Subject: Robot arm for our machine-loading cells

Hello,

We build loading cells for small machine shops and sell them through dealers. We need our own six-axis industrial arm on a floor plate, with a small pneumatic gripper fitted. We expect to sell 100 a year.

The arm must carry 10 kg at the flange, tool included, centred 100 mm in front of it, and hold that at full stretch without pause. The wrist centre must reach at least 1,300 mm from the waist axis. The waist must turn at least 280° and the forearm must roll at least 320°. Speeds are 120, 110 and 130°/s at waist, shoulder and elbow, and 210, 210 and 320°/s at the three wrist axes. It should return to a point within 0.2 mm. The gripper must hold oily parts of 1.5 kg with a safety of 2.

Our cells leave 1.2 m square for the base, with four M16 anchors on an 880 mm square. Dealers bring a workshop crane, so no single lift may exceed 220 kg. Tools follow ISO 9409-1-50-4-M6. Our cabinet stands apart and connects through two M32 × 1.5 panel connectors; air comes at 6 bar in 6 mm tube. Expect coolant mist and chips.

The arm must suit ISO 10218-1, and its three main axes must stop safely if the control overruns. A dealer must be able to free a dead arm one axis at a time, and change any motor on site without taking the arm apart.

We can pay €20,000 for each arm without its cabinet, with tooling spread over the first 300.

Regards,
Purchasing, loading cells

---

## What full stretch asks

I set the shoulder 215 mm ahead of the waist axis, the upper arm at 650 mm and the forearm at 600 mm, offset 130 mm from the elbow. Reach to the wrist centre is 215 + 650 + √(600² + 130²) = 1,479 mm.

The worst steady load is the arm stretched out level. With estimated masses of 18 kg (upper arm), 21 kg (elbow), 13 kg (forearm), 3 kg (wrist) and 10 kg of payload, the shoulder holds 9.81 × (18 × 0.30 + 21 × 0.65 + 13 × 1.07 + 3 × 1.27 + 10 × 1.46) ≈ 504 N m. "Without pause" means that the rated torque must cover this, not the peak.

## Where the weight and the cables go

| Choice | Taken | Alternative | Why it loses |
|---|---|---|---|
| Elbow drive | Motor and reducer at the elbow | Parallel link from the shoulder | Saves 7.3 kg × 9.81 × 0.65 = 47 N m of 504, but a link cannot pass its dead points; the direct drive swings 200° |
| Wrist motors | Three behind the elbow | Bend and flange motors in the forearm | Their cables would twist through the whole roll, and 2.8 kg would move about 0.6 m forward, adding 16 N m at the elbow |
| Waist bearing | The reducer's own | Separate slewing ring | Another large bearing and seat to pay for |
| Links | Sand castings | Die castings | Each large die would be shared by only 300 arms |

The price of the wrist choice is a long train of gears and belts. The price of the waist choice is a bearing at the end of its rating, as shown below.

## Six axes in numbers

All motors run at up to 3,000 rpm. Output is motor torque × ratio × efficiency: 75% for the main axes, 60% through the wrist's trains.

| Axis | Holding load, N m | Motor and ratio | Output, N m | Rated, N m | Motor speed, rpm |
|---|---|---|---|---|---|
| Waist | none | 1.3 kW, 121:1 | 375 | 350 | 2,420 |
| Shoulder | 504 | 1.8 kW, 153:1 | 657 | 600 | 2,805 |
| Elbow | 152 | 750 W, 121:1 | 217 | 200 | 2,622 |
| Roll | 21 | 300 W, 80:1 | 46 | 40 | 2,800 |
| Bend | 21 | 300 W, 80:1 | 46 | 35 | 2,800 |
| Flange | none on centre | 300 W, 50:1 | 29 | 18 | 2,667 |

The reducers bear 600, 600 and 200 N m at the main axes, and 63, 44 and 21 N m at the wrist. Every motor has a brake. The shoulder's holds 8 × 153 = 1,224 N m.

At the lower hatch the upper arm is about 155 × 71 mm outside with 8 mm walls. The shoulder's peak of 1,300 N m bends it to about 11 MPa.

## A column with a second tube inside

The waist motor and reducer fill the waist axis, so the cables must rise beside them. A Ø159 × 10 pedestal carries the reducer. Round it stands a Ø410 × 5 shell, which carries the stops and the connector panel. Between them lie 120 mm for the cables.

The waist reducer sees the shoulder's peak of 1,300 N m, plus 65 kg × 9.81 × 0.215 = 137 N m, plus the turret's overhang: about 1,500 N m. The arm's own upward acceleration at that peak, (1,300 − 504) / 52 kg m² = 15.3 rad/s², adds 15.3 × 51.4 kg m × 0.215 = 169 N m. That makes about 1,670 N m, and the main bearings are rated at 1,650. Before release the shoulder's peak must be set lower, or the waist needs a larger bearing. With the arm over a corner of the plate, one anchor feels about 1,670 / (0.88 × √2) = 1,340 N.

Power (Ø18), signal (Ø14) and air (Ø6) lie in a bight that rolls round the pedestal. A swivelling holder leads it at half the waist's speed. A second loom passes through the hollow upper arm, then through the elbow's gear room in a sealed conduit.

## Hitting a stop at 120°/s

Stretched and loaded, the arm has about 75 kg m² about the waist: ½ × 75 × 2.09² ≈ 165 J. A steel dog under the turret meets one of two Ø40 × 30 polyurethane buffers 1.5° past either end of the 320° range. I estimate 15 mm of squeeze and 28 kN, still to be tested. That brakes the arm with 28,000 × 0.169 = 4,700 N m. At full stretch most of it passes through the shoulder reducer's bearings, which are the same size as the waist's and rated at 1,650 N m, so they may be damaged. Aluminium tubes that crush at a steady force must replace the buffers, and be renewed after a hit: at 1,650 N m, with the waist motor still pushing at its peak of 900, 165 J and about 29 J in that motor's rotor take 194 / (1,650 − 900) × 169 = 44 mm. Tubes 70 mm long, crushed by 70%, would give 49 mm; being 40 mm longer than the buffers, they cost the waist 2 × 40 / 169 rad, or 27° of its 320°. They cannot simply take the buffers' place: at the same Ø40 their outer corners would stand √(189² + 82²) = 206 mm from the waist axis, where the column's bore ends at 200, and the dog would meet them about 18° askew. The block's faces, the dog's flanks, the tube's wall and the way it starts to fold have to be worked out together, then tried in a press. Shoulder and elbow meet polyurethane sleeves on steel pins.

## Three drives through one spindle

The roll reducer turns a hollow spindle in two preloaded angular-contact bearings, 64 mm apart. A Ø15 tube inside it drives the bend axis, and a Ø8 bar inside the tube drives the flange. Mitre gears and toothed belts take both drives on to the wrist.

The spur gears sit ahead of the reducers, so their play is divided. For the roll axis, 0.12 mm at 23 mm radius becomes 0.12 / 23 / 80 × 200 = 0.013 mm at a load 200 mm off the axis.

## One hundred of each

| Pieces | Material | Process | What it asks of the shape |
|---|---|---|---|
| Turret, upper arm, elbow housing, forearm, skirt ring | Aluminium A356 | Sand casting; all but the skirt ring milled | Draft, cored rooms, stock on the seats |
| Foot, column, pedestal, deck, floor plate | Steel S235 | Laser, rolling, sawing; all but the floor plate welded | The reducer's seat is milled after welding |
| Sheet covers of turret, upper arm and elbow | Aluminium 5052-H32 | Laser; one bent | Flat seats |
| Neck, wrist body, belt covers, motor plate | Aluminium 6061-T6 | Turning, milling | Seats reached from few sides |
| Spindle, cartridges, dog, tool flange | Steel C45 | Turning, milling | Ground bearing journals on the spindle |
| Spur gears | Steel 16MnCr5 | Hobbing, case-hardening | Room for the hob |
| Cable holder | Acetal | Laser | Flat plate |
| Rear cover | PA6-GF30 | Injection moulding | 3 mm wall, 0.6° draft |

The rear cover is the exception to cheap tooling. A mould gives one seamless box with rounded edges, but 100 shots a year hardly earn it back. If cost runs over, I would change this piece first.

Motors, reducers, bearings, belts, mitre gears, gripper and valves are bought. The gripper presses with 100 N a jaw. At a friction of 0.17 and a safety of 2 it holds 2 × 0.17 × 100 / (2 × 9.81) = 1.7 kg at rest.

## Building and mending

The turret takes its reducer and dog, drops onto the column and is bolted from below. The column is then bolted and dowelled to the floor plate. Next come the waist motor, the shoulder drive, the upper arm, the elbow and the forearm. The wrist motors follow, then the cables, the covers, and last the valves and gripper.

Each motor sits behind one cover. The waist motor, 130 mm square, has a 156 mm wide opening; the shoulder motor, also 130, has 140; the elbow motor, 80, has 120. The wrist motors draw their Ø48 pinions out through Ø50 seats. The axis must be propped first, because its brake leaves with the motor. The arm's loom crosses above the waist motor and must be moved aside. The roll and bend pinions slide through other wheels' teeth on their way out, so these must be lined up. Grease that runs out must be replaced, and the sealant under the cover cut and laid anew. Lip seals, O-rings and closed rooms keep mist out of the drives and grease in.

Every cover is bedded in oil-resistant silicone sealant. Rubber strips would push the 2 mm sheets out between screws that stand up to 243 mm apart, and 544 mm round the column. A plain grommet in the elbow cap would stand 11 mm clear of the loom all round, so this one rises in a rubber cone to a lip of 30 mm bore, in which the loom turns with the elbow. The lip stands 26 mm off the cap, because only there has the loom come onto the elbow's axis.

Mist can still drift up the 11 mm gap between skirt and column. So the same sealant fills the gaps round the lines in the guide tube and in every grommet that moves with them, and the brake board and the tags behind the panel are lacquered once wired.

## Against the brief

| Target | Verdict |
|---|---|
| 10 kg at full stretch | Torque met: 504 of 600 N m at the shoulder, 152 of 200 at the elbow. Without pause is not shown: both motors sit behind sealed covers, and their heat at that load must be worked out |
| Reach 1,300 mm | Met: 1,479 mm |
| Waist 280°, roll 320° | Waist met at 320° now; the crush tubes leave about 290°, if a crush test confirms their length. Roll to be tested: its joint turns 360°, but the gripper's coiled lines outside the forearm must follow |
| Axis speeds | Met: every motor stays below 3,000 rpm |
| Return within 0.2 mm | To be tested, once the reducers' lost motion is known: at full stretch one arc minute at the waist moves the load 1,679 × π / 10,800 = 0.49 mm. Play in belts and mitre gears is divided by 80 or 50 |
| Oily part of 1.5 kg | Met by calculation at rest only: 1.7 kg; friction to be tested. In motion 34 / (2 × 1.5) − 9.81 = 1.5 m/s² is left for upward acceleration: the controller must keep to it, or the fingers must grip by their shape |
| 1.2 m square, M16 anchors on 880 mm | Met: plate 1,070 mm square, Ø18 holes on 880 mm |
| No lift over 220 kg | Met by estimate only if the arm is unbolted from its plate for the lift: arm with gripper 182 kg, plate 179 kg; the pedestal may add 15 kg to the arm, which makes 197, so the first one must be weighed. Together they are too heavy |
| Tool face | Met: screws, dowel and recess of ISO 9409-1-50-4-M6; the front 7 mm are turned to the standard's Ø63, because a tool that centres on the outside would not go over the Ø90 rim behind |
| Cabinet and air | Met: two M32 × 1.5 sockets, one 6 mm inlet |
| Mist and chips | To be tested: the covers are bedded in sealant, and a lip closes the elbow cap round the loom; how that lip wears, and what the mist does that drifts up between skirt and column, are the doubts |
| ISO 10218-1, safe overrun | Not met yet: all three main axes have cushioned stops, but a waist stop at full stretch overloads the shoulder's bearings; the forces on the shoulder's and elbow's stop pins and the stop circuit's performance level must be worked out, and the rest is to be tested |
| Freeing a dead arm | Met: six guarded buttons, live only with a key turned, free one axis each; the axis must be propped first. Without the cabinet's 24 V the brakes would stay shut, so a 24 V battery comes with each arm and plugs into the panel's signal socket, in place of the cabinet's cable; the turn counts are then lost, and the axes must be homed afterwards |
| Motor change on site | To be tested on the first arm; the openings are wide enough |
| €20,000 | Not costed; sand castings, flat covers and the shared waist bearing serve it. Bought parts, work and a 300th of the tooling must be added up before release |

The weak spots are the waist bearing at about 101% of its rating, the shoulder's bearings in a waist stop, and the rear cover's mould. The wrist axes have no hard stops.

## A harsh waist stop

The model that follows still has the polyurethane buffers at the waist, not the crush tubes. This holds up the arm's release, because a stop that damages the shoulder's bearings can hurt someone.

design.py (build123d, millimetres) builds the pieces and their assembly, and ends with product, the parts list, where each made piece names the folder of its shop programs. Its other words: bodies: what moves as one, the first standing still; joins: how the copies of a body hold; joints: a tree, each at 0 in the pose drawn; stops: copies that meet at the end of a range; couples: gears, screws, belts and cables; cables: drawn only; order: each copy with the way it comes from, and how far; show: about six seconds of the product at work; stands: false if it is held, hung or bolted down; mounted: what a wall, door or bench holds; yearly: how many are made in a year; spec: the ratings, loads, sizes and flows of such a product; drives: what moves each axis; tools: tool points with their payload; tolerances: datums, sizes and fits that matter, by piece. Part 1 of 5:

FILE: design.py
"""Six-axis industrial arm RM-10, 10 kg payload, on its floor plate, with a pneumatic gripper."""
import math
from functools import cache
from typing import NamedTuple

from build123d import *


# ---------------------------------------------------------------- kinds of feature
class Holes(NamedTuple):
    """A pattern of holes, drilled into a face. A thread is drawn plain, at its major diameter."""
    plane: Plane
    points: list
    d: float
    depth: float
    through: bool = True
    thread: float = 0
    sink: tuple = ()
    reamed: bool = False
    fine: float = 0

    @property
    def pitch(self):
        return self.fine or PITCH[self.d]

    @property
    def drill(self):
        return TAP_DRILL.get((self.d, self.pitch), self.d - self.pitch) if self.thread else self.d


class Bolts(NamedTuple):
    """A screwed joint: the joint's face looks toward the heads; wall is the thickness that is tapped right through."""
    plane: Plane
    points: list
    m: float
    length: float
    grip: float
    wall: float = 0

    def tapped(self, plane=None):
        thread = self.wall or math.ceil(self.length - self.grip + 2 * PITCH[self.m])
        return Holes(plane or self.plane, self.points, self.m, self.wall or math.ceil(thread + 2 * PITCH[self.m]), bool(self.wall), thread)

    def clear(self, thickness=0, plane=Plane.XY):
        top = thickness or self.grip
        return Holes(plane.offset(top), self.points, CLEARANCE[self.m], top, sink=(COUNTERBORE[self.m], top - self.grip) if top > self.grip else ())

    def heads(self):
        return [self.plane.location * Pos(x, y, self.grip) for x, y in self.points]


class Seat(NamedTuple):
    """A stepped bore in a face: (diameter, depth from the face, lead-in chamfer) for each step."""
    plane: Plane
    steps: list


class Turned(NamedTuple):
    """A round piece along z: corners (diameter, z, chamfer) of its outside and of its bore, both from below."""
    outer: list
    inner: list = []


class Plug(NamedTuple):
    """An angled plug: its coupling thread, its body, and the nose that the lead leaves by."""
    m: float
    d: float
    height: float
    nose_d: float
    nose_at: float
    nose: float


class Key(NamedTuple):
    """A parallel key, DIN 6885: how far it sinks into the shaft."""
    side: float
    length: float
    sunk: float
    way: float


class Motor(NamedTuple):
    side: float
    length: float
    spigot: float
    circle: float
    m: float
    flange: float
    shaft: float
    shaft_length: float
    brake: float
    cap: float
    cap_length: float
    socket: tuple
    power: Plug


class Cycloid(NamedTuple):
    d: float
    flange: float
    spigot: float
    spigot_length: float
    carrier: float
    length: float
    motor_face: float


class Wave(NamedTuple):
    case: list
    output: float
    length: float
    cup: float
    shaft: float
    bore: float
    shaft_end: float
    bearing: tuple
    bearings_at: tuple


def ring(d, count, start=0):
    return [polar(d / 2, start + 360 * k / count) for k in range(count)]


def polar(r, angle):
    return r * math.cos(math.radians(angle)), r * math.sin(math.radians(angle))


def corners(x, y):
    return [(x, y), (-x, y), (-x, -y), (x, -y)]


def draft_over(length):
    return length * math.tan(math.radians(DRAFT))


def face(way, x=0, y=0, z=0, frame=Pos()):
    """The plane through a point that looks the given way."""
    return Plane(frame * Plane((x, y, z), (0, 1, 0) if way[0] else (1, 0, 0), way).location)


UP, DOWN, NEAR, FAR, FRONT, BACK = (0, 0, 1), (0, 0, -1), (0, -1, 0), (0, 1, 0), (1, 0, 0), (-1, 0, 0)
PITCH = {3: 0.5, 4: 0.7, 5: 0.8, 6: 1, 8: 1.25, 10: 1.5, 12: 1.75, 16: 2}
TAP_DRILL = {(8, 1.25): 6.8, (12, 1.75): 10.2}
CLEARANCE = {3: 3.4, 4: 4.5, 5: 5.5, 6: 6.6, 8: 9, 10: 11, 16: 18}
COUNTERBORE = {3: 6.5, 4: 8, 5: 10, 6: 11, 8: 15}
HEAD = {3: (5.5, 2.5), 4: (7, 3), 5: (8.5, 4), 6: (10, 5), 8: (13, 6), 10: (16, 8), 16: (24, 14)}  # ISO 4762: head and key
DRAFT, MOULD_DRAFT, WALL, SHEET = 1, 0.6, 8, 2
PILOT_PLAY = 0.04  # comes off every spigot
SHEET_EDGE, EDGE_BREAK, PLATE_EDGE = 0.2, 0.3, 0.5  # cut edges that a hand meets are broken: in thin sheet, on milled faces, in heavy plate
TIGHT, PRESS = 0.01, 0.06  # interference: a bearing's outer ring; the guide tube and the stop pins

# ---------------------------------------------------------------- axes and pose
SHOULDER_X, SHOULDER_Z, UPPER_ARM, ELBOW_OFFSET, FOREARM, FLANGE = 215, 860, 650, 130, 600, 100
WAIST, LEAN, RISE, BEND, ROLL = 42, 32, 1.5, 6, -20
CHEEK_LEAN = 31
BASE = Rot(0, 0, -WAIST)
CHEEK = Pos(SHOULDER_X, 0, SHOULDER_Z) * Rot(0, CHEEK_LEAN, 0)
ARM = Pos(SHOULDER_X, 0, SHOULDER_Z) * Rot(0, -LEAN, 0)
ELBOW = ARM * Pos(0, 0, UPPER_ARM) * Rot(0, LEAN - RISE, 0)
FORE = ELBOW * Pos(0, 0, ELBOW_OFFSET)
WRIST = FORE * Pos(FOREARM, 0, 0) * Rot(0, BEND, 0)
TOOL = WRIST * Pos(FLANGE, 0, 0) * Rot(ROLL, 0, 0)

# ---------------------------------------------------------------- motors and reducers
SMALL_PLUG, ELBOW_PLUG, LARGE_PLUG = Plug(12, 16, 19, 9, 13, 14), Plug(17, 21, 26, 14, 17, 24), Plug(23, 28, 30, 19, 19, 40)
WAIST_MOTOR = Motor(130, 152, 110, 145, 8, 12, 22, 45, 32, 60, 28, (49, -124), LARGE_PLUG)
SHOULDER_MOTOR = Motor(130, 174, 110, 145, 8, 12, 22, 45, 32, 60, 28, (49, -146), LARGE_PLUG)
ELBOW_MOTOR = Motor(80, 142, 70, 90, 6, 8, 16, 35, 32, 56, 22, (14, -142), ELBOW_PLUG)
WRIST_MOTOR = Motor(60, 108, 50, 70, 5, 6, 14, 30, 26, 44, 18, (10, -108), SMALL_PLUG)
LARGE_REDUCER = Cycloid(190, 22, 160, 12, 136, 46, 40)
ELBOW_REDUCER = Cycloid(145, 18, 118, 10, 102, 39, 38)
ROLL_REDUCER = Wave([(46, -11), (46, -8), (107, -8), (107, 0), (86 - PILOT_PLAY, 0), (86 - PILOT_PLAY, 16, 0.5), (74, 16), (74, 34, 0.5)], 66, 40, -2, 25, 18, -31, (25, 37, 7), (-11, 16))
BEND_REDUCER = Wave([(85, -9), (85, 0), (70 - PILOT_PLAY, 0), (70 - PILOT_PLAY, 15, 0.5)], 54, 19, -1, 8, 0, -23, (8, 19, 6), (-9, 7))
FLANGE_REDUCER = Wave([(34, -48, 1), (34, -24), (54 - PILOT_PLAY, -24, 0.5), (54 - PILOT_PLAY, 0), (74, 0), (74, 8)], 50, 11, -20, 8, 0, -64.5, (8, 19, 6), (-48, -29))
WAIST_RATIO, SHOULDER_RATIO, ELBOW_RATIO, ROLL_RATIO, BEND_RATIO, FLANGE_RATIO = 121, 153, 121, 80, 80, 50
O_RING, O_RING_AT, O_RING_LEAD = 2, 5, (3, 14)  # the lead-in of a motor's bore: length, angle
RV_PINION, DRAW_BOLT = 32, Bolts(Plane.XY, [(0, 0)], 5, 16, 5)
FITTING_HEIGHT, ELBOW_FITTING = 16, (14, 8)  # an elbow's outlet: reach and height
LUG_T, LUG_END, LOCK_WASHER_T = 1, (18, 0, 2.3), 0.7
LOOM = [(14, (-5.6, 0)), (11, (7.1, 0)), (6, (2.5, 8))]  # power, signal and air up the arm: diameter, place in the bundle
SWITCH_LENGTH, SWITCH_NUT = 70, Holes(face(DOWN), [(0, 0)], 8, 4, thread=4, fine=1)
SWITCH_GAP, TARGET, TARGET_LENGTH, TARGET_PROUD = 1, 8, 12, 0.7  # a switch is sure of steel to 1.6, and sees no aluminium beyond 1
STOP_PIN, STOP_SLEEVE = 25, (28, 44, 42)  # the sleeve's bore, diameter and length

# ---------------------------------------------------------------- base
PLATE, PLATE_T, ANCHORS = 1070, 20, corners(440, 440)
FOOT, FOOT_T, FOOT_HOLE, FOOT_WASHER = 430, 20, 136, (17, 30, 3)
FOOT_TOP = PLATE_T + FOOT_T
COLUMN, COLUMN_WALL, DECK_Z, DECK_T = 410, 5, 450, 25
DECK_TOP = DECK_Z + DECK_T
FOOT_BOLTS = Bolts(face(UP, z=PLATE_T), corners(155, 196), 16, 40, FOOT_T + FOOT_WASHER[2], PLATE_T)
DOWEL, DOWEL_LENGTH, DOWELS = 12, 35, [(196, 160), (-196, -160)]
SERVICE_WINDOW = (38, 240, 400)  # half angle, from and to height
BOX_W, BOX_H, BOX_WALL, BOX_R, BOX_Z, BOX_FACE, BOX_LENGTH = 200, 120, 10, 12, 130, 226, 56
COLUMN_COVER = (87, 55, 440)
COLUMN_COVER_BOLTS = [Bolts(face(FRONT, COLUMN / 2, frame=Rot(0, 0, 180 + a)), [(0, 70), (0, 245), (0, 420)], 5, 8, SHEET, COLUMN_WALL) for a in (-76, 76)]
PANEL_T = 4
PANEL = face(BACK, -BOX_FACE, 0, BOX_Z)  # the panel and all on it
PANEL_BOLTS = Bolts(PANEL, [(x, y) for y in (-55, 55) for x in (-80, 0, 80)], 5, 12, PANEL_T)
PANEL_SOCKETS = Holes(Plane.XY.offset(PANEL_T), [(-55, -22), (0, -22)], 32, PANEL_T, thread=PANEL_T, fine=1.5)
PANEL_AIR = Holes(Plane.XY.offset(PANEL_T), [(42, -22)], 10, PANEL_T, thread=PANEL_T, fine=1)
PANEL_BUTTONS = Holes(Plane.XY.offset(PANEL_T), [(20 * k - 50, 24) for k in range(6)], 12, PANEL_T, thread=PANEL_T, fine=1)
PANEL_KEY = PANEL_BUTTONS._replace(points=[(72, -12)])
EARTH_BOLT = Bolts(PANEL, [(72, -36)], 6, 12, PANEL_T + LOCK_WASHER_T, PANEL_T)
BOARD_W, BOARD_H, BOARD_T, BOARD_V, BOARD_GAP = 140, 44, 1.6, 24, 30
BOARD_HOLES = corners(65, 17)
HEADERS, HEADER_ROW, BUTTON_ROW, HEADER_H = (-54, -30, 30, 53), -15, 12, 7  # on the board: 24 V, from the cabinet, to the brakes, key switch
SPACER_BOLTS = Bolts(PANEL, [(x, y + BOARD_V) for x, y in BOARD_HOLES], 3, 12, PANEL_T)
BOARD_BOLTS = Bolts(face(FRONT, BOARD_GAP - BOX_FACE, 0, BOX_Z - BOARD_V), BOARD_HOLES, 3, 12, BOARD_T)

# ---------------------------------------------------------------- waist
# The reducer's own main bearings (1650 N m) carry the turret: 650 N m at rest, 1500 at most. Its carrier is bolted to the deck, on a pedestal inside the column.
PEDESTAL, PEDESTAL_WALL, DECK, DECK_BEVEL = 159, 10, 149, 4
TURRET_SEAT, TURRET_RECESS = 516, 3
CARRIER_Z = TURRET_SEAT - LARGE_REDUCER.length
DECK_SEAT = Seat(face(UP, z=DECK_TOP), [(LARGE_REDUCER.carrier, DECK_TOP - CARRIER_Z, 0.5)])
WAIST_CARRIER_BOLTS = Bolts(face(DOWN, z=CARRIER_Z), ring(108, 12, 15), 10, 35, CARRIER_Z - DECK_Z)
WAIST_CASE_BOLTS = Bolts(face(DOWN, z=TURRET_SEAT), ring(176, 16, 11.25), 8, 40, LARGE_REDUCER.flange)
GUIDE_R, GUIDE_D, GUIDE_BORE = 125, 42, 36
GUIDE_TUBE = Turned([(GUIDE_D, -76, 0.5), (GUIDE_D, -6), (48, -6, 0.5), (48, 0, 0.5), (GUIDE_D + PRESS, 0), (GUIDE_D + PRESS, 22, 1)], [(GUIDE_BORE, -76, 1.5), (GUIDE_BORE, 22, 1.5)])
# The dog meets a buffer 1.5 degrees past either end of the range; 165 J squeeze it by 15, at 28 kN, which is 160 MPa in the block and 205 in the dog.
STOP_R, STOP_RING_BORE, STOP_RING_T, STOP_RING_TOP, WELD_GAP = 174, 302, 15, 442, 0.4
STOP_BLOCK, STOP_BLOCK_X = (44, 24, 45), 169
WAIST_BUFFER, CORNER_BUFFER = (40, 30, 10, 11), (18, 22, 6, 8)  # diameter, height; the stud's thread and length
STOP_THREAD = Holes(face(NEAR, 0, -STOP_BLOCK[1] / 2, 24), [(0, 0)], WAIST_BUFFER[2], STOP_BLOCK[1], thread=STOP_BLOCK[1])
DOG_FOOT, DOG_W, DOG_H, DOG_ANGLE = (40, 124, 14), 26, 67, 15
DOG_BOLTS = Bolts(face(DOWN, -STOP_R, 0, TURRET_SEAT - TURRET_RECESS), [(0, y) for y in (-51, -31, 31, 51)], 10, 35, DOG_FOOT[2], 27)
DOG_DOWEL = Holes(face(DOWN), [(0, 0)], DOWEL, 17, False, reamed=True)
WAIST_SWITCH = Holes(face(DOWN, -STOP_R, 0, STOP_RING_TOP - STOP_RING_T), [(0, 0)], 8, STOP_RING_T, thread=STOP_RING_T, fine=1)  # sees the dog in the middle of its travel
HOLDER_Z, HOLDER_T, HOLDER_D, HOLDER_BORE, HOLDER_EYE, HOLDER_W, HOLDER_ANGLE, HOLDER_COLLAR_T = 255, 10, 188, 160, 36, 50, 45, 5
HOLDER_BOLTS = [Bolts(face(FRONT, PEDESTAL / 2, 0, HOLDER_Z + HOLDER_T + 7, Rot(0, 0, 180 + a)), [(0, 0)], 8, 10, 0, PEDESTAL_WALL + 1) for a in (-30, 30)]

# ---------------------------------------------------------------- turret
TURRET_HALF, TURRET_R, TURRET_TOP, CHEEK_R, TURRET_EDGE = 110, 212, 773, 111, 5
TURRET_FLOOR, TURRET_WAIST_R, SKIRT_TOP, SIDE_WALL = 538, 204, 588, 10
TURRET_BOTTOM = TURRET_SEAT - TURRET_RECESS
LEDGE, LEDGE_EDGE = (-132, 122, 584, 9), 8  # from and to x, top, how far it stands out
HEAD_HALF, HEAD_FLAT, HEAD_NEAR, HEAD_FACET, HEAD_FAR = 115, 58, -95, 66, 120
SHOULDER_SEAT_Y, STOCK = 108, 3
WAIST_SEAT = Seat(face(DOWN, z=TURRET_BOTTOM), [(302, TURRET_RECESS, 0.5), (LARGE_REDUCER.spigot, 16, 1), (130, 29, 0), (WAIST_MOTOR.spigot, 46, 0)])
SHOULDER_SEAT = Seat(face(FAR, y=HEAD_FAR, frame=CHEEK), [(192, HEAD_FAR - SHOULDER_SEAT_Y, 0.5), (LARGE_REDUCER.spigot, 25, 1), (130, 38, 0), (SHOULDER_MOTOR.spigot, 55, 0)])
WAIST_MOTOR_BOLTS = Bolts(face(UP, z=TURRET_SEAT + LARGE_REDUCER.motor_face), ring(WAIST_MOTOR.circle, 4, 45), 8, 25, WAIST_MOTOR.flange)
SHOULDER_MOTOR_BOLTS = WAIST_MOTOR_BOLTS._replace(plane=face(NEAR, y=SHOULDER_SEAT_Y - LARGE_REDUCER.motor_face, frame=CHEEK))
SHOULDER_CASE_BOLTS = WAIST_CASE_BOLTS._replace(plane=face(FAR, y=SHOULDER_SEAT_Y, frame=CHEEK))
LARGE_MOTOR_FACE = 176
WAIST_PORTS = Holes(WAIST_MOTOR_BOLTS.plane, [polar(74, a) for a in (180, 270)], 5, 28, False, 8)  # grease in and out
# Grease goes in low at the front, and air leaves at the top of the room; both ports are drilled from the reducer's side
SHOULDER_PORTS = Holes(SHOULDER_SEAT.plane.offset(-SHOULDER_SEAT.steps[1][1]), [polar(74, a) for a in (12, -102)], 5, 27, thread=27, sink=(6, 17))
VENT_LINE_R, VENT_LINE_Y = 88, 22  # the vent's line passes between the motor and the head's wall
GUIDE_SEAT = Seat(face(DOWN, -GUIDE_R, 0, TURRET_SEAT), [(GUIDE_D, 25, 0.5)])
SKIRT_BORE, SKIRT_R, BAND_R, BAND_T, BAND_GAP, BAND_FROM, BAND_TO, SKIRT_PARTING = 413.5, 213, 216, 1.5, 2, 452, 534, 546
SKIRT_RING = [(SKIRT_BORE / 2 + 0.6, TURRET_BOTTOM), (BAND_R - 0.4, TURRET_BOTTOM), (BAND_R, BAND_TO), (218, BAND_TO), (218.3, SKIRT_PARTING), (218, 556), (213.5, 564), (SKIRT_R, SKIRT_TOP),
              (207.5, SKIRT_TOP), (SKIRT_BORE / 2, SKIRT_PARTING)]
SKIRT_SHIM = (5.3, 10, 2)  # the ring is left as cast; at each screw a shim is picked to fill the gap to the turret's rim
SKIRT_BOLTS = [Bolts(face(FRONT, COLUMN / 2, 0, 525, Rot(0, 0, 30 + 60 * k)), [(0, 0)], 5, 20, BAND_R + BAND_T - COLUMN / 2) for k in range(6)]
BAND_HOLE = Holes(face(FRONT, BAND_R + BAND_T, 0, 527, Rot(0, 0, -60)), [(0, 0)], 3, BAND_T)
SIDE_COVER, SIDE_WINDOW = (-179, 83, 591, 761), (-158, 62, 612, 740)
SIDE_COVER_BOLTS = Bolts(face(NEAR, y=-TURRET_HALF), [(-168, 753), (75, 753), (75, 600), (-168, 600)], 5, 8, SHEET)
CHEEK_COVER = [(-91, -145), (91, -145), (91, 55), (58, 87), (-58, 87), (-91, 55)]
CHEEK_WINDOW = (-70, 70, -126, 72)
CHEEK_COVER_BOLTS = Bolts(face(NEAR, y=-TURRET_HALF, frame=CHEEK), [(-82, 48), (82, 48), (82, -137), (-82, -137)], 5, 10, SHEET, SIDE_WALL)
TOP_COVER_HALF, TOP_COVER_R, TOP_WINDOW, BACK_WINDOW = 100, 205, (-172, 58, -78, 78), (-25, 76, -78, 78)
TOP_COVER_BEND, TOP_COVER_LEG = 30, 95  # the leg up the back of the cheek
CREASE_X = SHOULDER_X - CHEEK_R / math.cos(math.radians(CHEEK_LEAN)) - (SHOULDER_Z - TURRET_TOP) * math.tan(math.radians(CHEEK_LEAN))
CHEEK_BACK = Plane(Pos(CREASE_X, 0, TURRET_TOP) * Rot(0, CHEEK_LEAN - 90, 0))
TOP_COVER_BOLTS = Bolts(face(UP, z=TURRET_TOP), [(-107, -90), (-107, 90)], 5, 10, SHEET, WALL + 1)
FRONT_COVER, FRONT_WINDOW = (-96, 96, -236, -66), (-50, 40, -192, -148)
FRONT_COVER_BOLTS = Bolts(face(FRONT, CHEEK_R, frame=CHEEK), [(x, y) for y in (-226, -76) for x in (-86, 86)], 5, 10, SHEET, WALL + 1)
DUCT_W, DUCT_H, DUCT_WALL, DUCT_FROM, DUCT_TO, DUCT_AT = 70, 40, 3, -73, 104, -170
DUCT_BOLTS = Bolts(face(NEAR, y=DUCT_WALL), [(0, 121), (0, 163)], 4, 8, DUCT_WALL)
SADDLE = (20, 10, 5)  # the loom is tied to two saddles in the duct
LOOM_HOLE, OUTLET_AT = 30, 20
OUTLET_HOLE = Holes(Plane.XY.offset(WALL), [(0, OUTLET_AT)], LOOM_HOLE, WALL)
NIPPLES = Holes(face(FRONT, frame=Pos(SHOULDER_X + HEAD_HALF + draft_over(TURRET_HALF), 0, SHOULDER_Z) * Rot(0, 0, -DRAFT)), [(-70, -19), (-6, -19)], 6, 15, thread=15)  # the shoulder's grease: nipple and vent
SWITCH_R = 105
SHOULDER_SWITCH = Holes(face(FAR, 0, HEAD_FAR, -SWITCH_R, CHEEK), [(0, 0)], 8, 55, thread=55, sink=(9, 38), fine=1)
# The sleeves of two like pins meet the beam eight degrees past the forward and the rear end of its range
SHOULDER_STOPS = [Seat(face(FAR, x, HEAD_FAR, z, CHEEK), [(STOP_SLEEVE[1] + 2, HEAD_FAR - TURRET_HALF, 0), (STOP_PIN, 51, 0.5)]) for x, z in ((90, -102), (-56, -124))]
TURRET_BLOCK = (70, 90, 28)
TURRET_BLOCK_BOLTS = Bolts(face(NEAR, -110, TURRET_HALF - SIDE_WALL, 712), [(-27, 0), (27, 0)], 5, 35, TURRET_BLOCK[2], SIDE_WALL)
TURRET_BOND = Bolts(face(NEAR, -140, TURRET_HALF - SIDE_WALL, 630), [(0, 0)], 6, 10, LOCK_WASHER_T + LUG_T, SIDE_WALL)  # protective earth

# ---------------------------------------------------------------- upper arm
ARM_PARTING, BEAM_EDGE, BLEND_R, BLEND_HEIGHTS = 142, 10, 70, (60, 72, 85, 98)
BEAM = [(70, 83, 128, 198), (600, 54, 80, 154)]  # height, half depth, near and far face
SHOULDER_HUB, ELBOW_HUB = (112, 122, 200, 9), (84, 78, 160, 6)  # radius, near and far face, edge radius
SHOULDER_CARRIER_Y, ELBOW_SEAT_Y = SHOULDER_SEAT_Y + LARGE_REDUCER.length, 75
ELBOW_CARRIER_Y = ELBOW_SEAT_Y + ELBOW_REDUCER.length
SHOULDER_CARRIER_BOLTS = Bolts(face(FAR, y=SHOULDER_CARRIER_Y), WAIST_CARRIER_BOLTS.points, 10, 30, 13)
ELBOW_CARRIER_BOLTS = Bolts(face(FAR, 0, ELBOW_CARRIER_Y, UPPER_ARM), ring(80, 12, 15), 8, 25, 12)
SHOULDER_CUP = Seat(face(NEAR, y=SHOULDER_HUB[1]), [(196, 29, 1), (LARGE_REDUCER.carrier, SHOULDER_CARRIER_Y - SHOULDER_HUB[1], 0.5)])
ELBOW_CUP = Seat(face(NEAR, 0, ELBOW_HUB[1], UPPER_ARM), [(149, 33.5, 1), (ELBOW_REDUCER.carrier, ELBOW_CARRIER_Y - ELBOW_HUB[1], 0.5)])
SHOULDER_RECESS = Seat(face(FAR, y=SHOULDER_HUB[2]), [(176, SHOULDER_HUB[2] - SHOULDER_CARRIER_Y - SHOULDER_CARRIER_BOLTS.grip, 0.5)])
ELBOW_RECESS = Seat(face(FAR, 0, ELBOW_HUB[2], UPPER_ARM), [(126, ELBOW_HUB[2] - ELBOW_CARRIER_Y - ELBOW_CARRIER_BOLTS.grip, 0.5)])
SHOULDER_CAP, ELBOW_CAP, CAP_HOLE = 202, 152, 56
CAP_LIP = (30, 24, 28)  # the grommet's lip: the diameter of the wrapped loom, from and to height over the cap's seat
SHOULDER_CAP_BOLTS = Bolts(SHOULDER_RECESS.plane, ring(190, 6), 4, 10, SHEET)
ELBOW_CAP_BOLTS = Bolts(ELBOW_RECESS.plane, ring(140, 4, 45), 4, 10, SHEET)
BEAM_SLOPE = math.degrees(math.atan2(BEAM[0][2] - BEAM[1][2], BEAM[1][0] - BEAM[0][0]))
BEAM_FACE = Pos(0, BEAM[0][2], BEAM[0][0]) * Rot(BEAM_SLOPE, 0, 0)
HATCH, HATCH_WINDOW = (92, 78), (64, 48)
HATCH_BOLTS = [Bolts(face(NEAR, x, 0, z, BEAM_FACE), corners(40, 33), 4, 10, SHEET, WALL + 1) for x, z in ((4, 101), (0, 455))]
BEAM_ROOM, CHANNEL_W = (124, 563), 44
CHANNELS = [(80, 140, 160, 186), (540, 595, 121, 148)]  # cable ways from the hubs into the beam
TAIL_Y, CLAMP_Y, CLAMP = 182.5, 187, (50, 16, 30)  # the loom's clamp in the hub
CLAMP_BOLTS = Bolts(SHOULDER_CARRIER_BOLTS.plane.offset(SHOULDER_CARRIER_BOLTS.grip), [(-19, 0), (19, 0)], 4, 30, 24)
TAIL_HOLE = Holes(face(DOWN, 0, TAIL_Y, -SHOULDER_HUB[0]), [(0, 0)], LOOM_HOLE, 28)
ARM_LUG = (-59, 131, 28, 12, 112)  # x, z, length, width, near face
ELBOW_LUG = (126, 0, 21, 86, 150)  # on the elbow's hub: reach, from and to height over the axis, near and far face
ARM_TOOLING = [Holes(face(FAR, 0, y, z), [(-16, 0), (16, 0)], 8, 9, thread=9, fine=1) for y, z in ((190, 171), (161, 521))]  # behind the hatches: they screw it down for milling, and are then plugged
ARM_BOND = TURRET_BOND._replace(plane=face(FAR, 35, CLAMP_BOLTS.plane.origin.Y, 17), wall=SHOULDER_CARRIER_BOLTS.grip)  # protective earth, from the clamp's screen contact

# ---------------------------------------------------------------- elbow
ELBOW_HALF, ELBOW_REAR, ELBOW_TOP, ELBOW_LOW, ELBOW_CHAMFER = 68, -80, 229, 12, 22
SIDE_BOX, SIDE_BOX_R, SIDE_BOX_FACE = 150, 12, -134
BULGE, BULGE_FROM, BULGE_TO, COLLAR, COLLAR_END = 158, -26, 79, 136, 184
GEAR_ROOM, BULKHEAD = (120, 70, 220), (-14, 0)  # width, from and to height; from and to x
ELBOW_SEAT = Seat(face(FAR, y=ELBOW_SEAT_Y), [(ELBOW_REDUCER.spigot, 11, 1), (102, 21, 0), (ELBOW_MOTOR.spigot, ELBOW_REDUCER.motor_face + STOCK, 0)])
ELBOW_CASE_BOLTS = Bolts(ELBOW_SEAT.plane, ring(133, 12, 15), 6, 30, ELBOW_REDUCER.flange)
ELBOW_MOTOR_BOLTS = Bolts(face(NEAR, y=ELBOW_SEAT_Y - ELBOW_REDUCER.motor_face), ring(ELBOW_MOTOR.circle, 4, 45), 6, 16, ELBOW_MOTOR.flange)
ELBOW_PORTS = Holes(ELBOW_MOTOR_BOLTS.plane, ring(92, 2, 90), 5, 18, False, 8)  # grease in and out
ELBOW_MOTOR_FACE = 110
LID = 144
LID_BOLTS = Bolts(face(NEAR, y=SIDE_BOX_FACE), [(-55, 66), (55, 66), (66, -49), (-66, -49)], 4, 10, SHEET)
ROLL_SEAT = Seat(face(BACK, BULKHEAD[0] - STOCK, 0, ELBOW_OFFSET), [(110, STOCK, 0), (86, 18, 1)])
ROLL_CASE_BOLTS = Bolts(face(BACK, BULKHEAD[0], 0, ELBOW_OFFSET), ring(96, 8, 22.5), 5, 16, 8)
ROLL_BEARING, ROLL_BEARINGS_AT = (80, 100, 10), (104, 168)
COLLAR_SEAT = Seat(face(FRONT, COLLAR_END, 0, ELBOW_OFFSET), [(ROLL_BEARING[1], COLLAR_END - ROLL_BEARINGS_AT[0], 1), (93, 90, 0)])
COLLAR_CORE, BULKHEAD_CORE = 88, 78
COLLAR_CAP_GAP = 0.6  # the cap's flange stands off the collar, so that its screws, at 2 N m, always clamp the bearings' outer rings
COLLAR_CAP = Turned([(100 - PILOT_PLAY, -6, 0.5), (100 - PILOT_PLAY, COLLAR_CAP_GAP), (134, COLLAR_CAP_GAP, 0.3), (134, 10, 1)], [(94, -6), (94, 4), (102, 4), (102, 10, 0.5)])
COLLAR_CAP_BOLTS = Bolts(COLLAR_SEAT.plane, ring(118, 6, 30), 4, 16, 5.5)
MOTOR_PLATE_T, MOTOR_PLATE = 12, (-64.5, 64.5, 16.5, 222.5)
MOTOR_PLATE_BOLTS = Bolts(face(BACK, ELBOW_REAR), [(y, -z) for z in (26, 52, 213) for y in (-54, 54)], 5, 20, MOTOR_PLATE_T)
REAR_COVER, REAR_COVER_WALL, REAR_COVER_CHAMFER, REAR_COVER_EDGE = (-252, 13, 226), 3, 30, 10
REAR_COVER_BOLTS = [Bolts(face(way, ELBOW_REAR - 6, way[1] * MOTOR_PLATE[1], z), [(0, 0)], 4, 12, ELBOW_HALF - MOTOR_PLATE[1]) for way in (NEAR, FAR) for z in (39, 201)]
LOOM_Y, LOOM_Z, LOOM_ENTRY, LOOM_ENTRY_Z, MOTOR_LEAD_Z = -43, 187, 44, 194, 34
LOOM_INLET = Holes(face(FAR, LOOM_ENTRY, ELBOW_HALF, LOOM_ENTRY_Z), [(0, 0)], LOOM_HOLE, 24)
CONDUIT, CONDUIT_WALL, CONDUIT_LENGTH = 30, 1.5, BULKHEAD[1] - ELBOW_REAR + MOTOR_PLATE_T  # takes the loom through the gear room's grease
BULKHEAD_HOLE = Holes(face(BACK, BULKHEAD[0] - STOCK, LOOM_Y, LOOM_Z), [(0, 0)], CONDUIT + 0.2, 18)
GEAR_ROOM_PORTS = Holes(face(FAR, -50, ELBOW_HALF, ELBOW_OFFSET), [(0, -48), (0, 48)], 5, 10, thread=10)  # grease in and out
LEAD_HOLE = Holes(face(BACK, ELBOW_REAR, 0, MOTOR_LEAD_Z), [(0, 0)], 22, 20)
KEY_HOLES = Holes(face(UP, z=ELBOW_TOP - 1), [(x, 0) for x in (-67, -50, -33)], 6, 12)  # for the wheels' set screws; the valve manifold shuts them
VALVE_PAD = (-79, -23, -36, 36)
VALVE_BOLTS = Bolts(face(UP, -51, 0, ELBOW_TOP - 1), [(0, -29), (0, 29)], 5, 16, 8, 9)
ELBOW_PLUGS = [Holes(face(NEAR, -37, -ELBOW_HALF, ELBOW_OFFSET), [(0, -26), (0, 26)], 4, 10, thread=10),
               Holes(face(NEAR, 18, 1 - BULGE / 2, ELBOW_OFFSET), [(0, 0)], 4, 20, thread=20),
               Holes(face(FRONT, SIDE_BOX / 2 - 1, 0, -3), [(-39, 0), (26, 0)], 4, 12, thread=12)]
PLUG_SPOT = 10
ELBOW_BUFFER = Holes(face(DOWN, 58, 4, 1 - SIDE_BOX / 2), [(0, 0)], 6, 13, thread=13)  # a bumper for the box's corner
ELBOW_STOP = Seat(face(FAR, 2, 80, 124), [(STOP_SLEEVE[1] + 2, 4, 0), (STOP_PIN, 31, 0.5)])  # its sleeve meets the hub's lug past the lower end of the range, and the beam past the upper
ELBOW_SWITCH_AT, ELBOW_TARGET_AT, TARGET_BOSS = polar(79, 135), polar(80, 225), 18
ELBOW_SWITCH = Holes(ELBOW_SEAT.plane, [ELBOW_SWITCH_AT], 8, 42, thread=42, sink=(9, 24), fine=1)
ROLL_SWITCH = Holes(face(FAR, 50, BULGE / 2 - 1, ELBOW_OFFSET), [(0, 0)], 8, 20, thread=20, fine=1)
ELBOW_BLOCK = (30, 66, 28)
ELBOW_BLOCK_BOLTS = Bolts(face(BACK, ELBOW_REAR - MOTOR_PLATE_T, -47, 170), [(0, 8), (0, 26)], 4, 35, ELBOW_BLOCK[2], MOTOR_PLATE_T)
ELBOW_BOND = TURRET_BOND._replace(plane=face(BACK, ELBOW_REAR - MOTOR_PLATE_T, -29, 56), wall=MOTOR_PLATE_T)  # protective earth; its dry thread lies below the gear room

# ---------------------------------------------------------------- wrist drives
MODULE, TEETH, BACKLASH, GEAR_W, PINION_HUB = 1, 46, 0.06, 8, 26
MOTOR_ANGLES = {"roll": 90, "bend": 226, "flange": 314}
WHEELS_AT = {"roll": -45, "bend": -62, "flange": -78.5}
PINIONS_FROM, PINION_SCREW_AT = -88, 4.5
TUBE_D, TUBE_BORE, BUSH_D, BAR_D, SLIP = 15, 9, 10, 8, 0.02
KEY, MOTOR_KEY, WHEEL_KEY_AT = Key(2, 10, 1.2, 1), Key(5, 22, 3, 2.3), 10  # every hub is keyed; its set screw bears on the key
WHEEL_BORES = {"roll": (ROLL_REDUCER.shaft, 38), "bend": (TUBE_D, 28), "flange": (BAR_D, 22)}
SPINDLE_X = BULKHEAD[0] + ROLL_REDUCER.length
SPINDLE_LENGTH = COLLAR_END - SPINDLE_X
SPINDLE = Turned([(74, -3, 0.5), (74, 70), (86, 70, 0.5), (86, 78, 0.3), (80, 78), (80, SPINDLE_LENGTH, 1)],
                 [(ROLL_REDUCER.output, -3, 0.5), (ROLL_REDUCER.output, 0), (24 - TIGHT, 0, 0.3), (24 - TIGHT, 5), (20, 5), (20, 10), (56, 10), (56, SPINDLE_LENGTH, 0.5)])
SPINDLE_BOLTS = Bolts(face(FRONT, SPINDLE_X), ring(44, 8, 22.5), 5, 20, 10)
SPINDLE_TARGET = Holes(face(FRONT, 37, 0, 24), [(0, 0)], 12, 3, False)
SPACER_LENGTH = ROLL_BEARINGS_AT[1] - ROLL_BEARINGS_AT[0] - ROLL_BEARING[2]
PRELOAD = 0.02  # the inner spacer is ground so much shorter than the outer: the neck's screws preload the two bearings, back to back
INNER_SPACER = Turned([(86, 0, 0.3), (86, SPACER_LENGTH - PRELOAD, 0.3)], [(80.2, 0, 0.3), (80.2, SPACER_LENGTH - PRELOAD, 0.3)])
# The bearings' widths scatter by 0.06 each. The shim is ground to the measured stack, so that the neck clamps the inner rings just as it seats on the spindle.
BEARING_SHIM = (80.2, 86, 1)
OUTER_SPACER = Turned([(99.8, 0, 0.3), (99.8, SPACER_LENGTH, 0.3)], [(93, 0, 0.3), (93, SPACER_LENGTH, 0.3)])

# ---------------------------------------------------------------- forearm
NECK_D, NECK_BORE, NECK_FLANGE, NECK_CORNERS, FOREARM_FROM = 110, 84, 12, 148, 274
NECK_LENGTH = FOREARM_FROM - COLLAR_END
NECK_NOSE = COLLAR_END - ROLL_BEARINGS_AT[1] - ROLL_BEARING[2] - BEARING_SHIM[2]
NECK = Turned([(86, -NECK_NOSE, 0.3), (86, -4), (90, -4, 1), (90, 11), (NECK_D, 11, 1), (NECK_D, NECK_LENGTH - NECK_FLANGE), (NECK_CORNERS, NECK_LENGTH - NECK_FLANGE), (NECK_CORNERS, NECK_LENGTH)],
              [(80 + PILOT_PLAY, -NECK_NOSE, 0.3), (80 + PILOT_PLAY, 0), (50, 0), (50, 16), (NECK_BORE, 16), (NECK_BORE, NECK_LENGTH, 0.5)])
NECK_SQUARE = (112, 111, 9)
NECK_BOLTS = Bolts(face(FRONT, COLLAR_END), ring(68, 8, 22.5), 6, 25, 16)
FOREARM_BOLTS = Bolts(face(BACK, FOREARM_FROM), corners(46.5, 43.5), 8, 25, NECK_FLANGE)
FOREARM_DOWEL = Holes(FOREARM_BOLTS.plane, [(48.5, 0)], 6, 9, False, reamed=True)
FOREARM_HALF, FOREARM_HIGH, NOSE_R, FOREARM_EDGE, FORK_HALF, FORK_FROM = 55, 53, 50, 4, 38, 509
FOREARM_ROOM = [(300, 74, 84, 22), (430, 74, 84, 22), (450, 90, 84, 14), (FORK_FROM - WALL, 90, 84, 14)]  # x, width, height, corner
BEND_STATION, FLANGE_STATION, CARTRIDGE_Y = 351, 401, 46
FOREARM_PORTS = Holes(face(FAR, y=FOREARM_HALF), [(340, -18), (456, 26)], 5, 19, thread=19)  # grease in and out, under the far cover
FOREARM_SEAT = Seat(FOREARM_BOLTS.plane, [(NECK_BORE, 5, 0.5), (62, 30, 0)])
CARTRIDGE_BOLTS = [Bolts(face(way, x, way[1] * CARTRIDGE_Y), ring(48, 4, 45), 4, 12, 5, 11) for way, x in ((NEAR, BEND_STATION), (FAR, FLANGE_STATION), (FAR, FOREARM))]
CARTRIDGE_SEATS = [Seat(b.plane.offset(FOREARM_HALF - CARTRIDGE_Y), [(58, FOREARM_HALF - CARTRIDGE_Y, 0.5), (38, 20, 0.5)]) for b in CARTRIDGE_BOLTS]
BEND_CASE_BOLTS = Bolts(face(NEAR, FOREARM, -CARTRIDGE_Y), ring(77, 12, 15), 3, 12, 5.5, 9)
BEND_SEAT = Seat(face(NEAR, FOREARM, -FOREARM_HALF), [(86, FOREARM_HALF - CARTRIDGE_Y, 0.5), (70, 18, 0.5)])
CROSS_SEAT, TUBE_SEAT, BAR_SEAT = 19 - TIGHT, 24 - TIGHT, 22 - TIGHT
CARTRIDGE = Turned([(35, -19, 0.5), (35, -11), (38 - PILOT_PLAY, -11, 0.3), (38 - PILOT_PLAY, 0), (57, 0, 0.3), (57, 5, 0.3), (28, 5), (28, 9, 0.5)],  # the wrist bearing stays 1 off the shoulder
                   [(CROSS_SEAT, -19, 0.3), (CROSS_SEAT, -13), (16, -13), (16, 3), (CROSS_SEAT, 3), (CROSS_SEAT, 9, 0.3)])
BEVEL_MODULE, BEVEL_TEETH, BEVEL_TOE, BEVEL_BACK, BEVEL_SCREW_AT = 1.25, 22, 10.5, 27, 19.5
BEVEL_BOX_X = FOREARM_FROM + 5
TUBE_STEP, BAR_STEP = BEND_STATION - BEVEL_BACK - BEVEL_BOX_X, FLANGE_STATION + BEVEL_BACK - BEVEL_BOX_X
BEVEL_BOX = Turned([(NECK_BORE - PILOT_PLAY, -10, 0.5), (NECK_BORE - PILOT_PLAY, 0, 0.5), (60, 0), (60, BAR_STEP + 11, 1)],
                   [(48, -10, 0.5), (48, TUBE_STEP - 9), (TUBE_SEAT, TUBE_STEP - 9, 0.3), (TUBE_SEAT, TUBE_STEP), (20, TUBE_STEP), (20, BAR_STEP), (BAR_SEAT, BAR_STEP), (BAR_SEAT, BAR_STEP + 11, 0.3)])
CIRCLIP_T = 1.2
CIRCLIPS = {"Tube": (24, 25.2, TUBE_STEP - 5 - CIRCLIP_T), "Bar": (22, 23, BAR_STEP + 7)}  # DIN 472: bore, groove, place
BEVEL_BOX_BOLTS = Bolts(face(BACK, BEVEL_BOX_X), ring(73, 4, 45), 4, 20, 10)
BEVEL_WINDOW = (-19, 19, TUBE_STEP + 2, BAR_STEP - 2)
BEVEL_KEY_HOLES = Holes(face(FAR, y=30), [(0, BEVEL_BOX_X - BEND_STATION + BEVEL_SCREW_AT), (0, BEVEL_BOX_X - FLANGE_STATION - BEVEL_SCREW_AT)], 6, 14)
TUBE_LENGTH, BAR_LENGTH = BEND_STATION - BEVEL_TOE - WHEELS_AT["bend"], FLANGE_STATION + BEVEL_BACK + 7 - WHEELS_AT["flange"]
TUBE_KEYS, BAR_KEYS = (WHEEL_KEY_AT, BEND_STATION - BEVEL_SCREW_AT - WHEELS_AT["bend"]), (WHEEL_KEY_AT, FLANGE_STATION + BEVEL_SCREW_AT - WHEELS_AT["flange"])
BUSH_LENGTH = 10
DRIVE_TUBE = Turned([(TUBE_D, 0, 0.5), (TUBE_D, TUBE_LENGTH, 0.5)],
                    [(BUSH_D, 0, 0.3), (BUSH_D, BUSH_LENGTH), (TUBE_BORE, BUSH_LENGTH), (TUBE_BORE, TUBE_LENGTH - BUSH_LENGTH), (BUSH_D, TUBE_LENGTH - BUSH_LENGTH), (BUSH_D, TUBE_LENGTH, 0.3)])
DRIVE_BAR = Turned([(BAR_D, 0, 0.4), (BAR_D, BAR_LENGTH, 0.4)])
PULLEY_TEETH, PULLEY_D, PULLEY_W, PULLEY_SCREW_AT, BELT_W, BELT_T = 20, 30.7, 14, 7.5, 9, 1.7  # HTD 5M
CROSS_SHAFT = Turned([(BAR_D, 0, 0.4), (BAR_D, FOREARM_HALF + PULLEY_W - BEVEL_TOE, 0.4)])
CROSS_KEYS = (BEVEL_SCREW_AT - BEVEL_TOE, FOREARM_HALF + PULLEY_SCREW_AT - BEVEL_TOE)
IDLER, IDLER_JOURNAL, IDLER_THROW, IDLER_X = 32, 22, 4, 503  # a key turns the eccentric until the belt is taut; its screw then clamps it
IDLER_Z = {BEND_STATION: 17.5, FLANGE_STATION: 19}
IDLER_BOLTS = [Bolts(face(way, IDLER_X, way[1] * FOREARM_HALF, z), [(IDLER_THROW, 0)], 6, 16, 8) for way, z in zip((NEAR, FAR), IDLER_Z.values())]
COVER_FROM, COVER_HIGH, COVER_NOSE, COVER_T, COVER_WALL, COVER_EDGE = -308, 50, 48, 19, 3.5, 6
LABEL, LABEL_T = (-301, -114, -43, 43), 1
LABEL_BOLTS = [Bolts(face(way, FOREARM, way[1] * FOREARM_HALF), [(x, y) for x in (-293, -121) for y in (-36, 36)], 3, 25, COVER_T + t) for way, t in ((NEAR, LABEL_T), (FAR, 0))]
COVER_BOLTS = [Bolts(b.plane, [(-68, -42), (-68, 42), (38.5, 0)], 3, 16, 11) for b in LABEL_BOLTS]
NOSE_THREAD = Holes(face(DOWN, z=CARTRIDGE_Y - FOREARM_HALF), COVER_BOLTS[0].points[2:], 3, 9, thread=9)  # the near cover's last screw goes into a jacking hole of the bend reducer

# ---------------------------------------------------------------- wrist and gripper
WRIST_HALF, WRIST_CHEEK, WRIST_FRONT, FLANGE_SEAT_X = 35, 50, 83, 75
WRIST_BODY = Turned([(60, -32), (87, -18), (87, 24), (72, 38), (72, 65), (87, 65, 1), (87, WRIST_FRONT, 0.5)],
                    [(36, -20), (36, 50), (54, 50), (54, FLANGE_SEAT_X, 0.5), (75, FLANGE_SEAT_X), (75, WRIST_FRONT, 0.5)])
WRIST_NEAR_SEAT = Seat(face(BACK, -WRIST_HALF), [(72, 5.5, 0), (BEND_REDUCER.output, 8, 0.5)])
WRIST_FAR_SEAT = Seat(face(FRONT, WRIST_HALF), [(47 - TIGHT, 8, 0.5), (40, 56, 0)])
WRIST_BOLTS = Bolts(face(FAR, y=BEND_REDUCER.length - CARTRIDGE_Y), ring(27, 8, 22.5), 4, 12, 6)
WRIST_PORTS = Holes(face(DOWN, z=WRIST_BODY.outer[0][1]), [(0, -10), (0, 10)], 5, 12, thread=12)  # grease in and out
ZERO_PIN, BEND_ZERO_R, FLANGE_ZERO_R = 3, 33, 40.5  # at zero a gauge pin passes through the far ear, and through the tool flange, into the wrist body
FLANGE_CASE_BOLTS = Bolts(face(FRONT, FLANGE_SEAT_X), ring(63, 8, 22.5), 3, 12, 4.5)
TOOL_FLANGE_T = FLANGE - FLANGE_SEAT_X - FLANGE_REDUCER.length
TOOL_FLANGE_RIM = TOOL_FLANGE_T - 7  # in front of the rim, tools may centre on the outside
TOOL_FLANGE = Turned([(90, -2, 0.5), (90, TOOL_FLANGE_RIM, 1), (63, TOOL_FLANGE_RIM), (63, TOOL_FLANGE_T, 0.5)],  # ISO 9409-1-50-4-M6
                     [(FLANGE_REDUCER.output, -2, 0.3), (FLANGE_REDUCER.output, 0), (20, 0), (20, 8), (31.5, 8), (31.5, TOOL_FLANGE_T, 0.3)])
TOOL_FLANGE_BOLTS = Bolts(face(FRONT, -TOOL_FLANGE_T), ring(42, 8, 22.5), 4, 16, 9)
TOOL_DOWEL = [(0, 25)]
ADAPTER, CARRIER_PLATE, PLATE_GAP = (104, 60, 15, 10), (88, 44, 15, 7), 17  # length, width, thickness, corner
ADAPTER_BOLTS = Bolts(face(FRONT), ring(50, 4, 45), 6, 20, 8.5, TOOL_FLANGE_T + 2)
GRIPPER_POST = Turned([(31.5 - PILOT_PLAY, -5, 0.5), (31.5 - PILOT_PLAY, ADAPTER[2]), (36, ADAPTER[2], 0.5), (36, ADAPTER[2] + PLATE_GAP, 0.5), (16 - PILOT_PLAY, ADAPTER[2] + PLATE_GAP), (16 - PILOT_PLAY, 42, 0.5)])
GRIPPER_X = ADAPTER[2] + PLATE_GAP + CARRIER_PLATE[2]
TIE_BOLTS = Bolts(face(FRONT, ADAPTER[2]), corners(38, 10), 4, 45, PLATE_GAP + CARRIER_PLATE[2], ADAPTER[2])
GRIPPER, JAW_AT, JAW_STROKE = (66, 44, 29), 20, 8
GRIPPER_BOLTS = Bolts(face(BACK, GRIPPER_X), corners(24, 14), 4, 16, 10)
JAW_TOP = 44
FINGER = [(-10, 0), (12, 0), (12, 15), (2, 15), (2, 60), (-10, 60)]
FINGER_W = 28
FINGER_BOLTS = Bolts(Plane.XY, [(7, -8), (7, 8)], 3, 20, FINGER[2][1])
BRACKET, BRACKET_T, BRACKET_CORNER, BRACKET_FOLD = (-10, 72, -24, 36), 2, 10, 80
BRACKET_LIP, BRACKET_TONGUE = 9, (-29, 40, 48, 12)  # the tongue lies close under the wrist, where it clears the fork: tip, from and to along the lip, width
BRACKET_BOLTS = Bolts(face(FAR, y=ADAPTER[0] / 2), [(7.5, -14), (7.5, 14)], 4, 10, BRACKET_T)


# ================================================================ features
def broken(points):
    """The corners of an outline, each chamfered by its third number."""
    out = []
    for before, here, after in zip(points[-1:] + points[:-1], points, points[1:] + points[:1]):
        if len(here) > 2 and here[2]:
            out += [tuple(a + (b - a) * here[2] / math.dist(here[:2], other[:2]) for a, b in zip(here[:2], other[:2])) for other in (before, after)]
        else:
            out.append(tuple(here[:2]))
    return out


def half_section(piece):
    inner = piece.inner or [(0, piece.outer[0][1]), (0, piece.outer[-1][1])]
    floor = [(0, inner[0][1]), (0, piece.outer[0][1])] if inner[0][1] > piece.outer[0][1] else []
    return broken([(d / 2, *rest) for d, *rest in piece.outer + inner[::-1] + floor])


def spin(points, plane=Plane.XY, mode=Mode.ADD, arc=360):
    with BuildSketch(Plane(plane.origin, plane.x_dir, -plane.y_dir)) as profile:
        Polygon(*points, align=None)
    revolve(profile.sketch, Axis(plane.origin, plane.z_dir), arc, mode=mode)


def turn(piece, plane=Plane.XY, mode=Mode.ADD):
    spin(half_section(piece), plane, mode)


def rod(d, low, high, plane=Plane.XY, mode=Mode.ADD, bore=0):
    turn(Turned([(d, low), (d, high)], [(bore, low), (bore, high)]), plane, mode)


def sector(inner, outer, middle, half, low, high, mode=Mode.ADD):
    spin([(inner, low), (outer, low), (outer, high), (inner, high)], Plane.XY.rotated((0, 0, middle - half)), mode, 2 * half)

def break_outer_edges(shell):
    chamfer(shell.faces().sort_by(SortBy.AREA)[-1].edges(), SHEET_EDGE)


def oblong(x0, x1, y0, y1, radius=0):
    with BuildSketch() as outline:
        with Locations(((x0 + x1) / 2, (y0 + y1) / 2)):
            Rectangle(x1 - x0, y1 - y0)
        if radius:
            fillet(outline.vertices(), radius)
    return outline.sketch


def figure(points, radius=0):
    with BuildSketch() as outline:
        Polygon(*points, align=None)
        if radius:
            fillet(outline.vertices(), radius)
    return outline.sketch


def octagon(width, height, corner, radius=0):
    return figure(broken([(x, y, corner) for x, y in corners(width / 2, height / 2)]), radius)


def hexagon(flats):
    return figure(ring(flats / math.cos(math.pi / 6), 6))


def disc(d):
    with BuildSketch() as outline:
        Circle(d / 2)
    return outline.sketch


def slab(outline, low, high, plane=Plane.XY, mode=Mode.ADD):
    return extrude(plane.offset(low) * outline, high - low, dir=plane.z_dir, mode=mode)


def drafted(outline, near, far):
    """A casting's body: the outline lies in the parting, y = 0, and draws in toward both sides."""
    with BuildPart() as body:
        extrude(Plane.XZ * outline, near, taper=DRAFT)
        mirror(extrude(Plane.XZ * outline, far, taper=DRAFT, mode=Mode.PRIVATE), Plane.XZ)
    return body.part


def bore(*seats):
    for seat in seats:
        points, top = [(0, 0)], 0
        for d, depth, lead in seat.steps:
            points += ([(d / 2 + lead, -top), (d / 2, -top - lead)] if lead else [(d / 2, -top)]) + [(d / 2, -depth)]
            top = depth
        spin(points + [(0, -top)], seat.plane, Mode.SUBTRACT)


def drill(*patterns):
    tools = []
    for h in patterns:
        steps = ([h.sink] if h.sink else []) + ([(h.d, h.thread)] if h.thread and not h.through else [])
        steps.append((h.d if h.through else h.drill, h.depth + 0.2 * h.through))
        points, top = [(0, 0.2)], -0.2
        for d, depth in steps:
            points, top = points + [(d / 2, -top), (d / 2, -depth)], depth
        with BuildPart() as tool:
            spin(points + [(0, -top - (0 if h.through else 0.18 * h.drill))])
        tools += [h.plane.location * Pos(x, y) * tool.part for x, y in h.points]
    add(tools, mode=Mode.SUBTRACT)


def spot_face(holes, d):
    for x, y in holes.points:
        rod(d, 0, STOCK, Plane(holes.plane.location * Pos(x, y)), Mode.SUBTRACT)


def o_ring_lead(motor, plane):
    length, angle = O_RING_LEAD
    turn(Turned([(motor.spigot, -length), (motor.spigot + 2 * length * math.tan(math.radians(angle)), 0)]), plane, Mode.SUBTRACT)


def key_outline(key):
    with BuildSketch() as outline:
        SlotOverall(key.length, key.side, rotation=90)
    return outline.sketch


def keyseats(d, places):
    for z in places:
        slab(key_outline(KEY), -KEY.sunk, 1, face(FRONT, d / 2, 0, z), Mode.SUBTRACT)


def keyway(d, length, key=KEY):
    slab(oblong(0, d / 2 + key.way, -key.side / 2, key.side / 2), 0, length, mode=Mode.SUBTRACT)


def clip_grooves(*names):
    for _, groove, z in (CIRCLIPS[name] for name in names):
        rod(groove, z, z + CIRCLIP_T, mode=Mode.SUBTRACT)


def plate(outline, thickness, *holes):
    with BuildPart() as part:
        slab(outline, 0, thickness)
        if holes:
            drill(*holes)
    return part.part


def turned(piece, *holes):
    with BuildPart() as part:
        turn(piece)
        if holes:
            drill(*holes)
    return part.part


# ================================================================ base
ANCHOR_HOLES = Holes(FOOT_BOLTS.plane, ANCHORS, 18, PLATE_T)
FLOOR_PLATE_HOLES = [FOOT_BOLTS.tapped(), Holes(FOOT_BOLTS.plane, DOWELS, DOWEL, PLATE_T, reamed=True), ANCHOR_HOLES]
FOOT_HOLES = [FOOT_BOLTS.clear(FOOT_T), Holes(Plane.XY.offset(FOOT_T), DOWELS, DOWEL, FOOT_T, reamed=True)]
BOX_OPENING = (math.degrees(math.asin((BOX_W / 2 + 0.2) / (COLUMN / 2 - COLUMN_WALL))), BOX_Z - BOX_H / 2 - 0.2, BOX_Z + BOX_H / 2 + 0.2)
COVER_NOTCH = (33, COLUMN_COVER[1], BOX_Z + BOX_H / 2 + 8)
DECK_HOLES = Holes(face(UP, z=CARRIER_Z), WAIST_CARRIER_BOLTS.points, CLEARANCE[WAIST_CARRIER_BOLTS.m], WAIST_CARRIER_BOLTS.grip)
PANEL_HOLES = [PANEL_BOLTS.clear(), SPACER_BOLTS.clear(), PANEL_BUTTONS, PANEL_KEY, PANEL_SOCKETS, PANEL_AIR, EARTH_BOLT.tapped(Plane.XY.offset(PANEL_T))]


def floor_plate_outline():
    return oblong(-PLATE / 2, PLATE / 2, -PLATE / 2, PLATE / 2, 50)
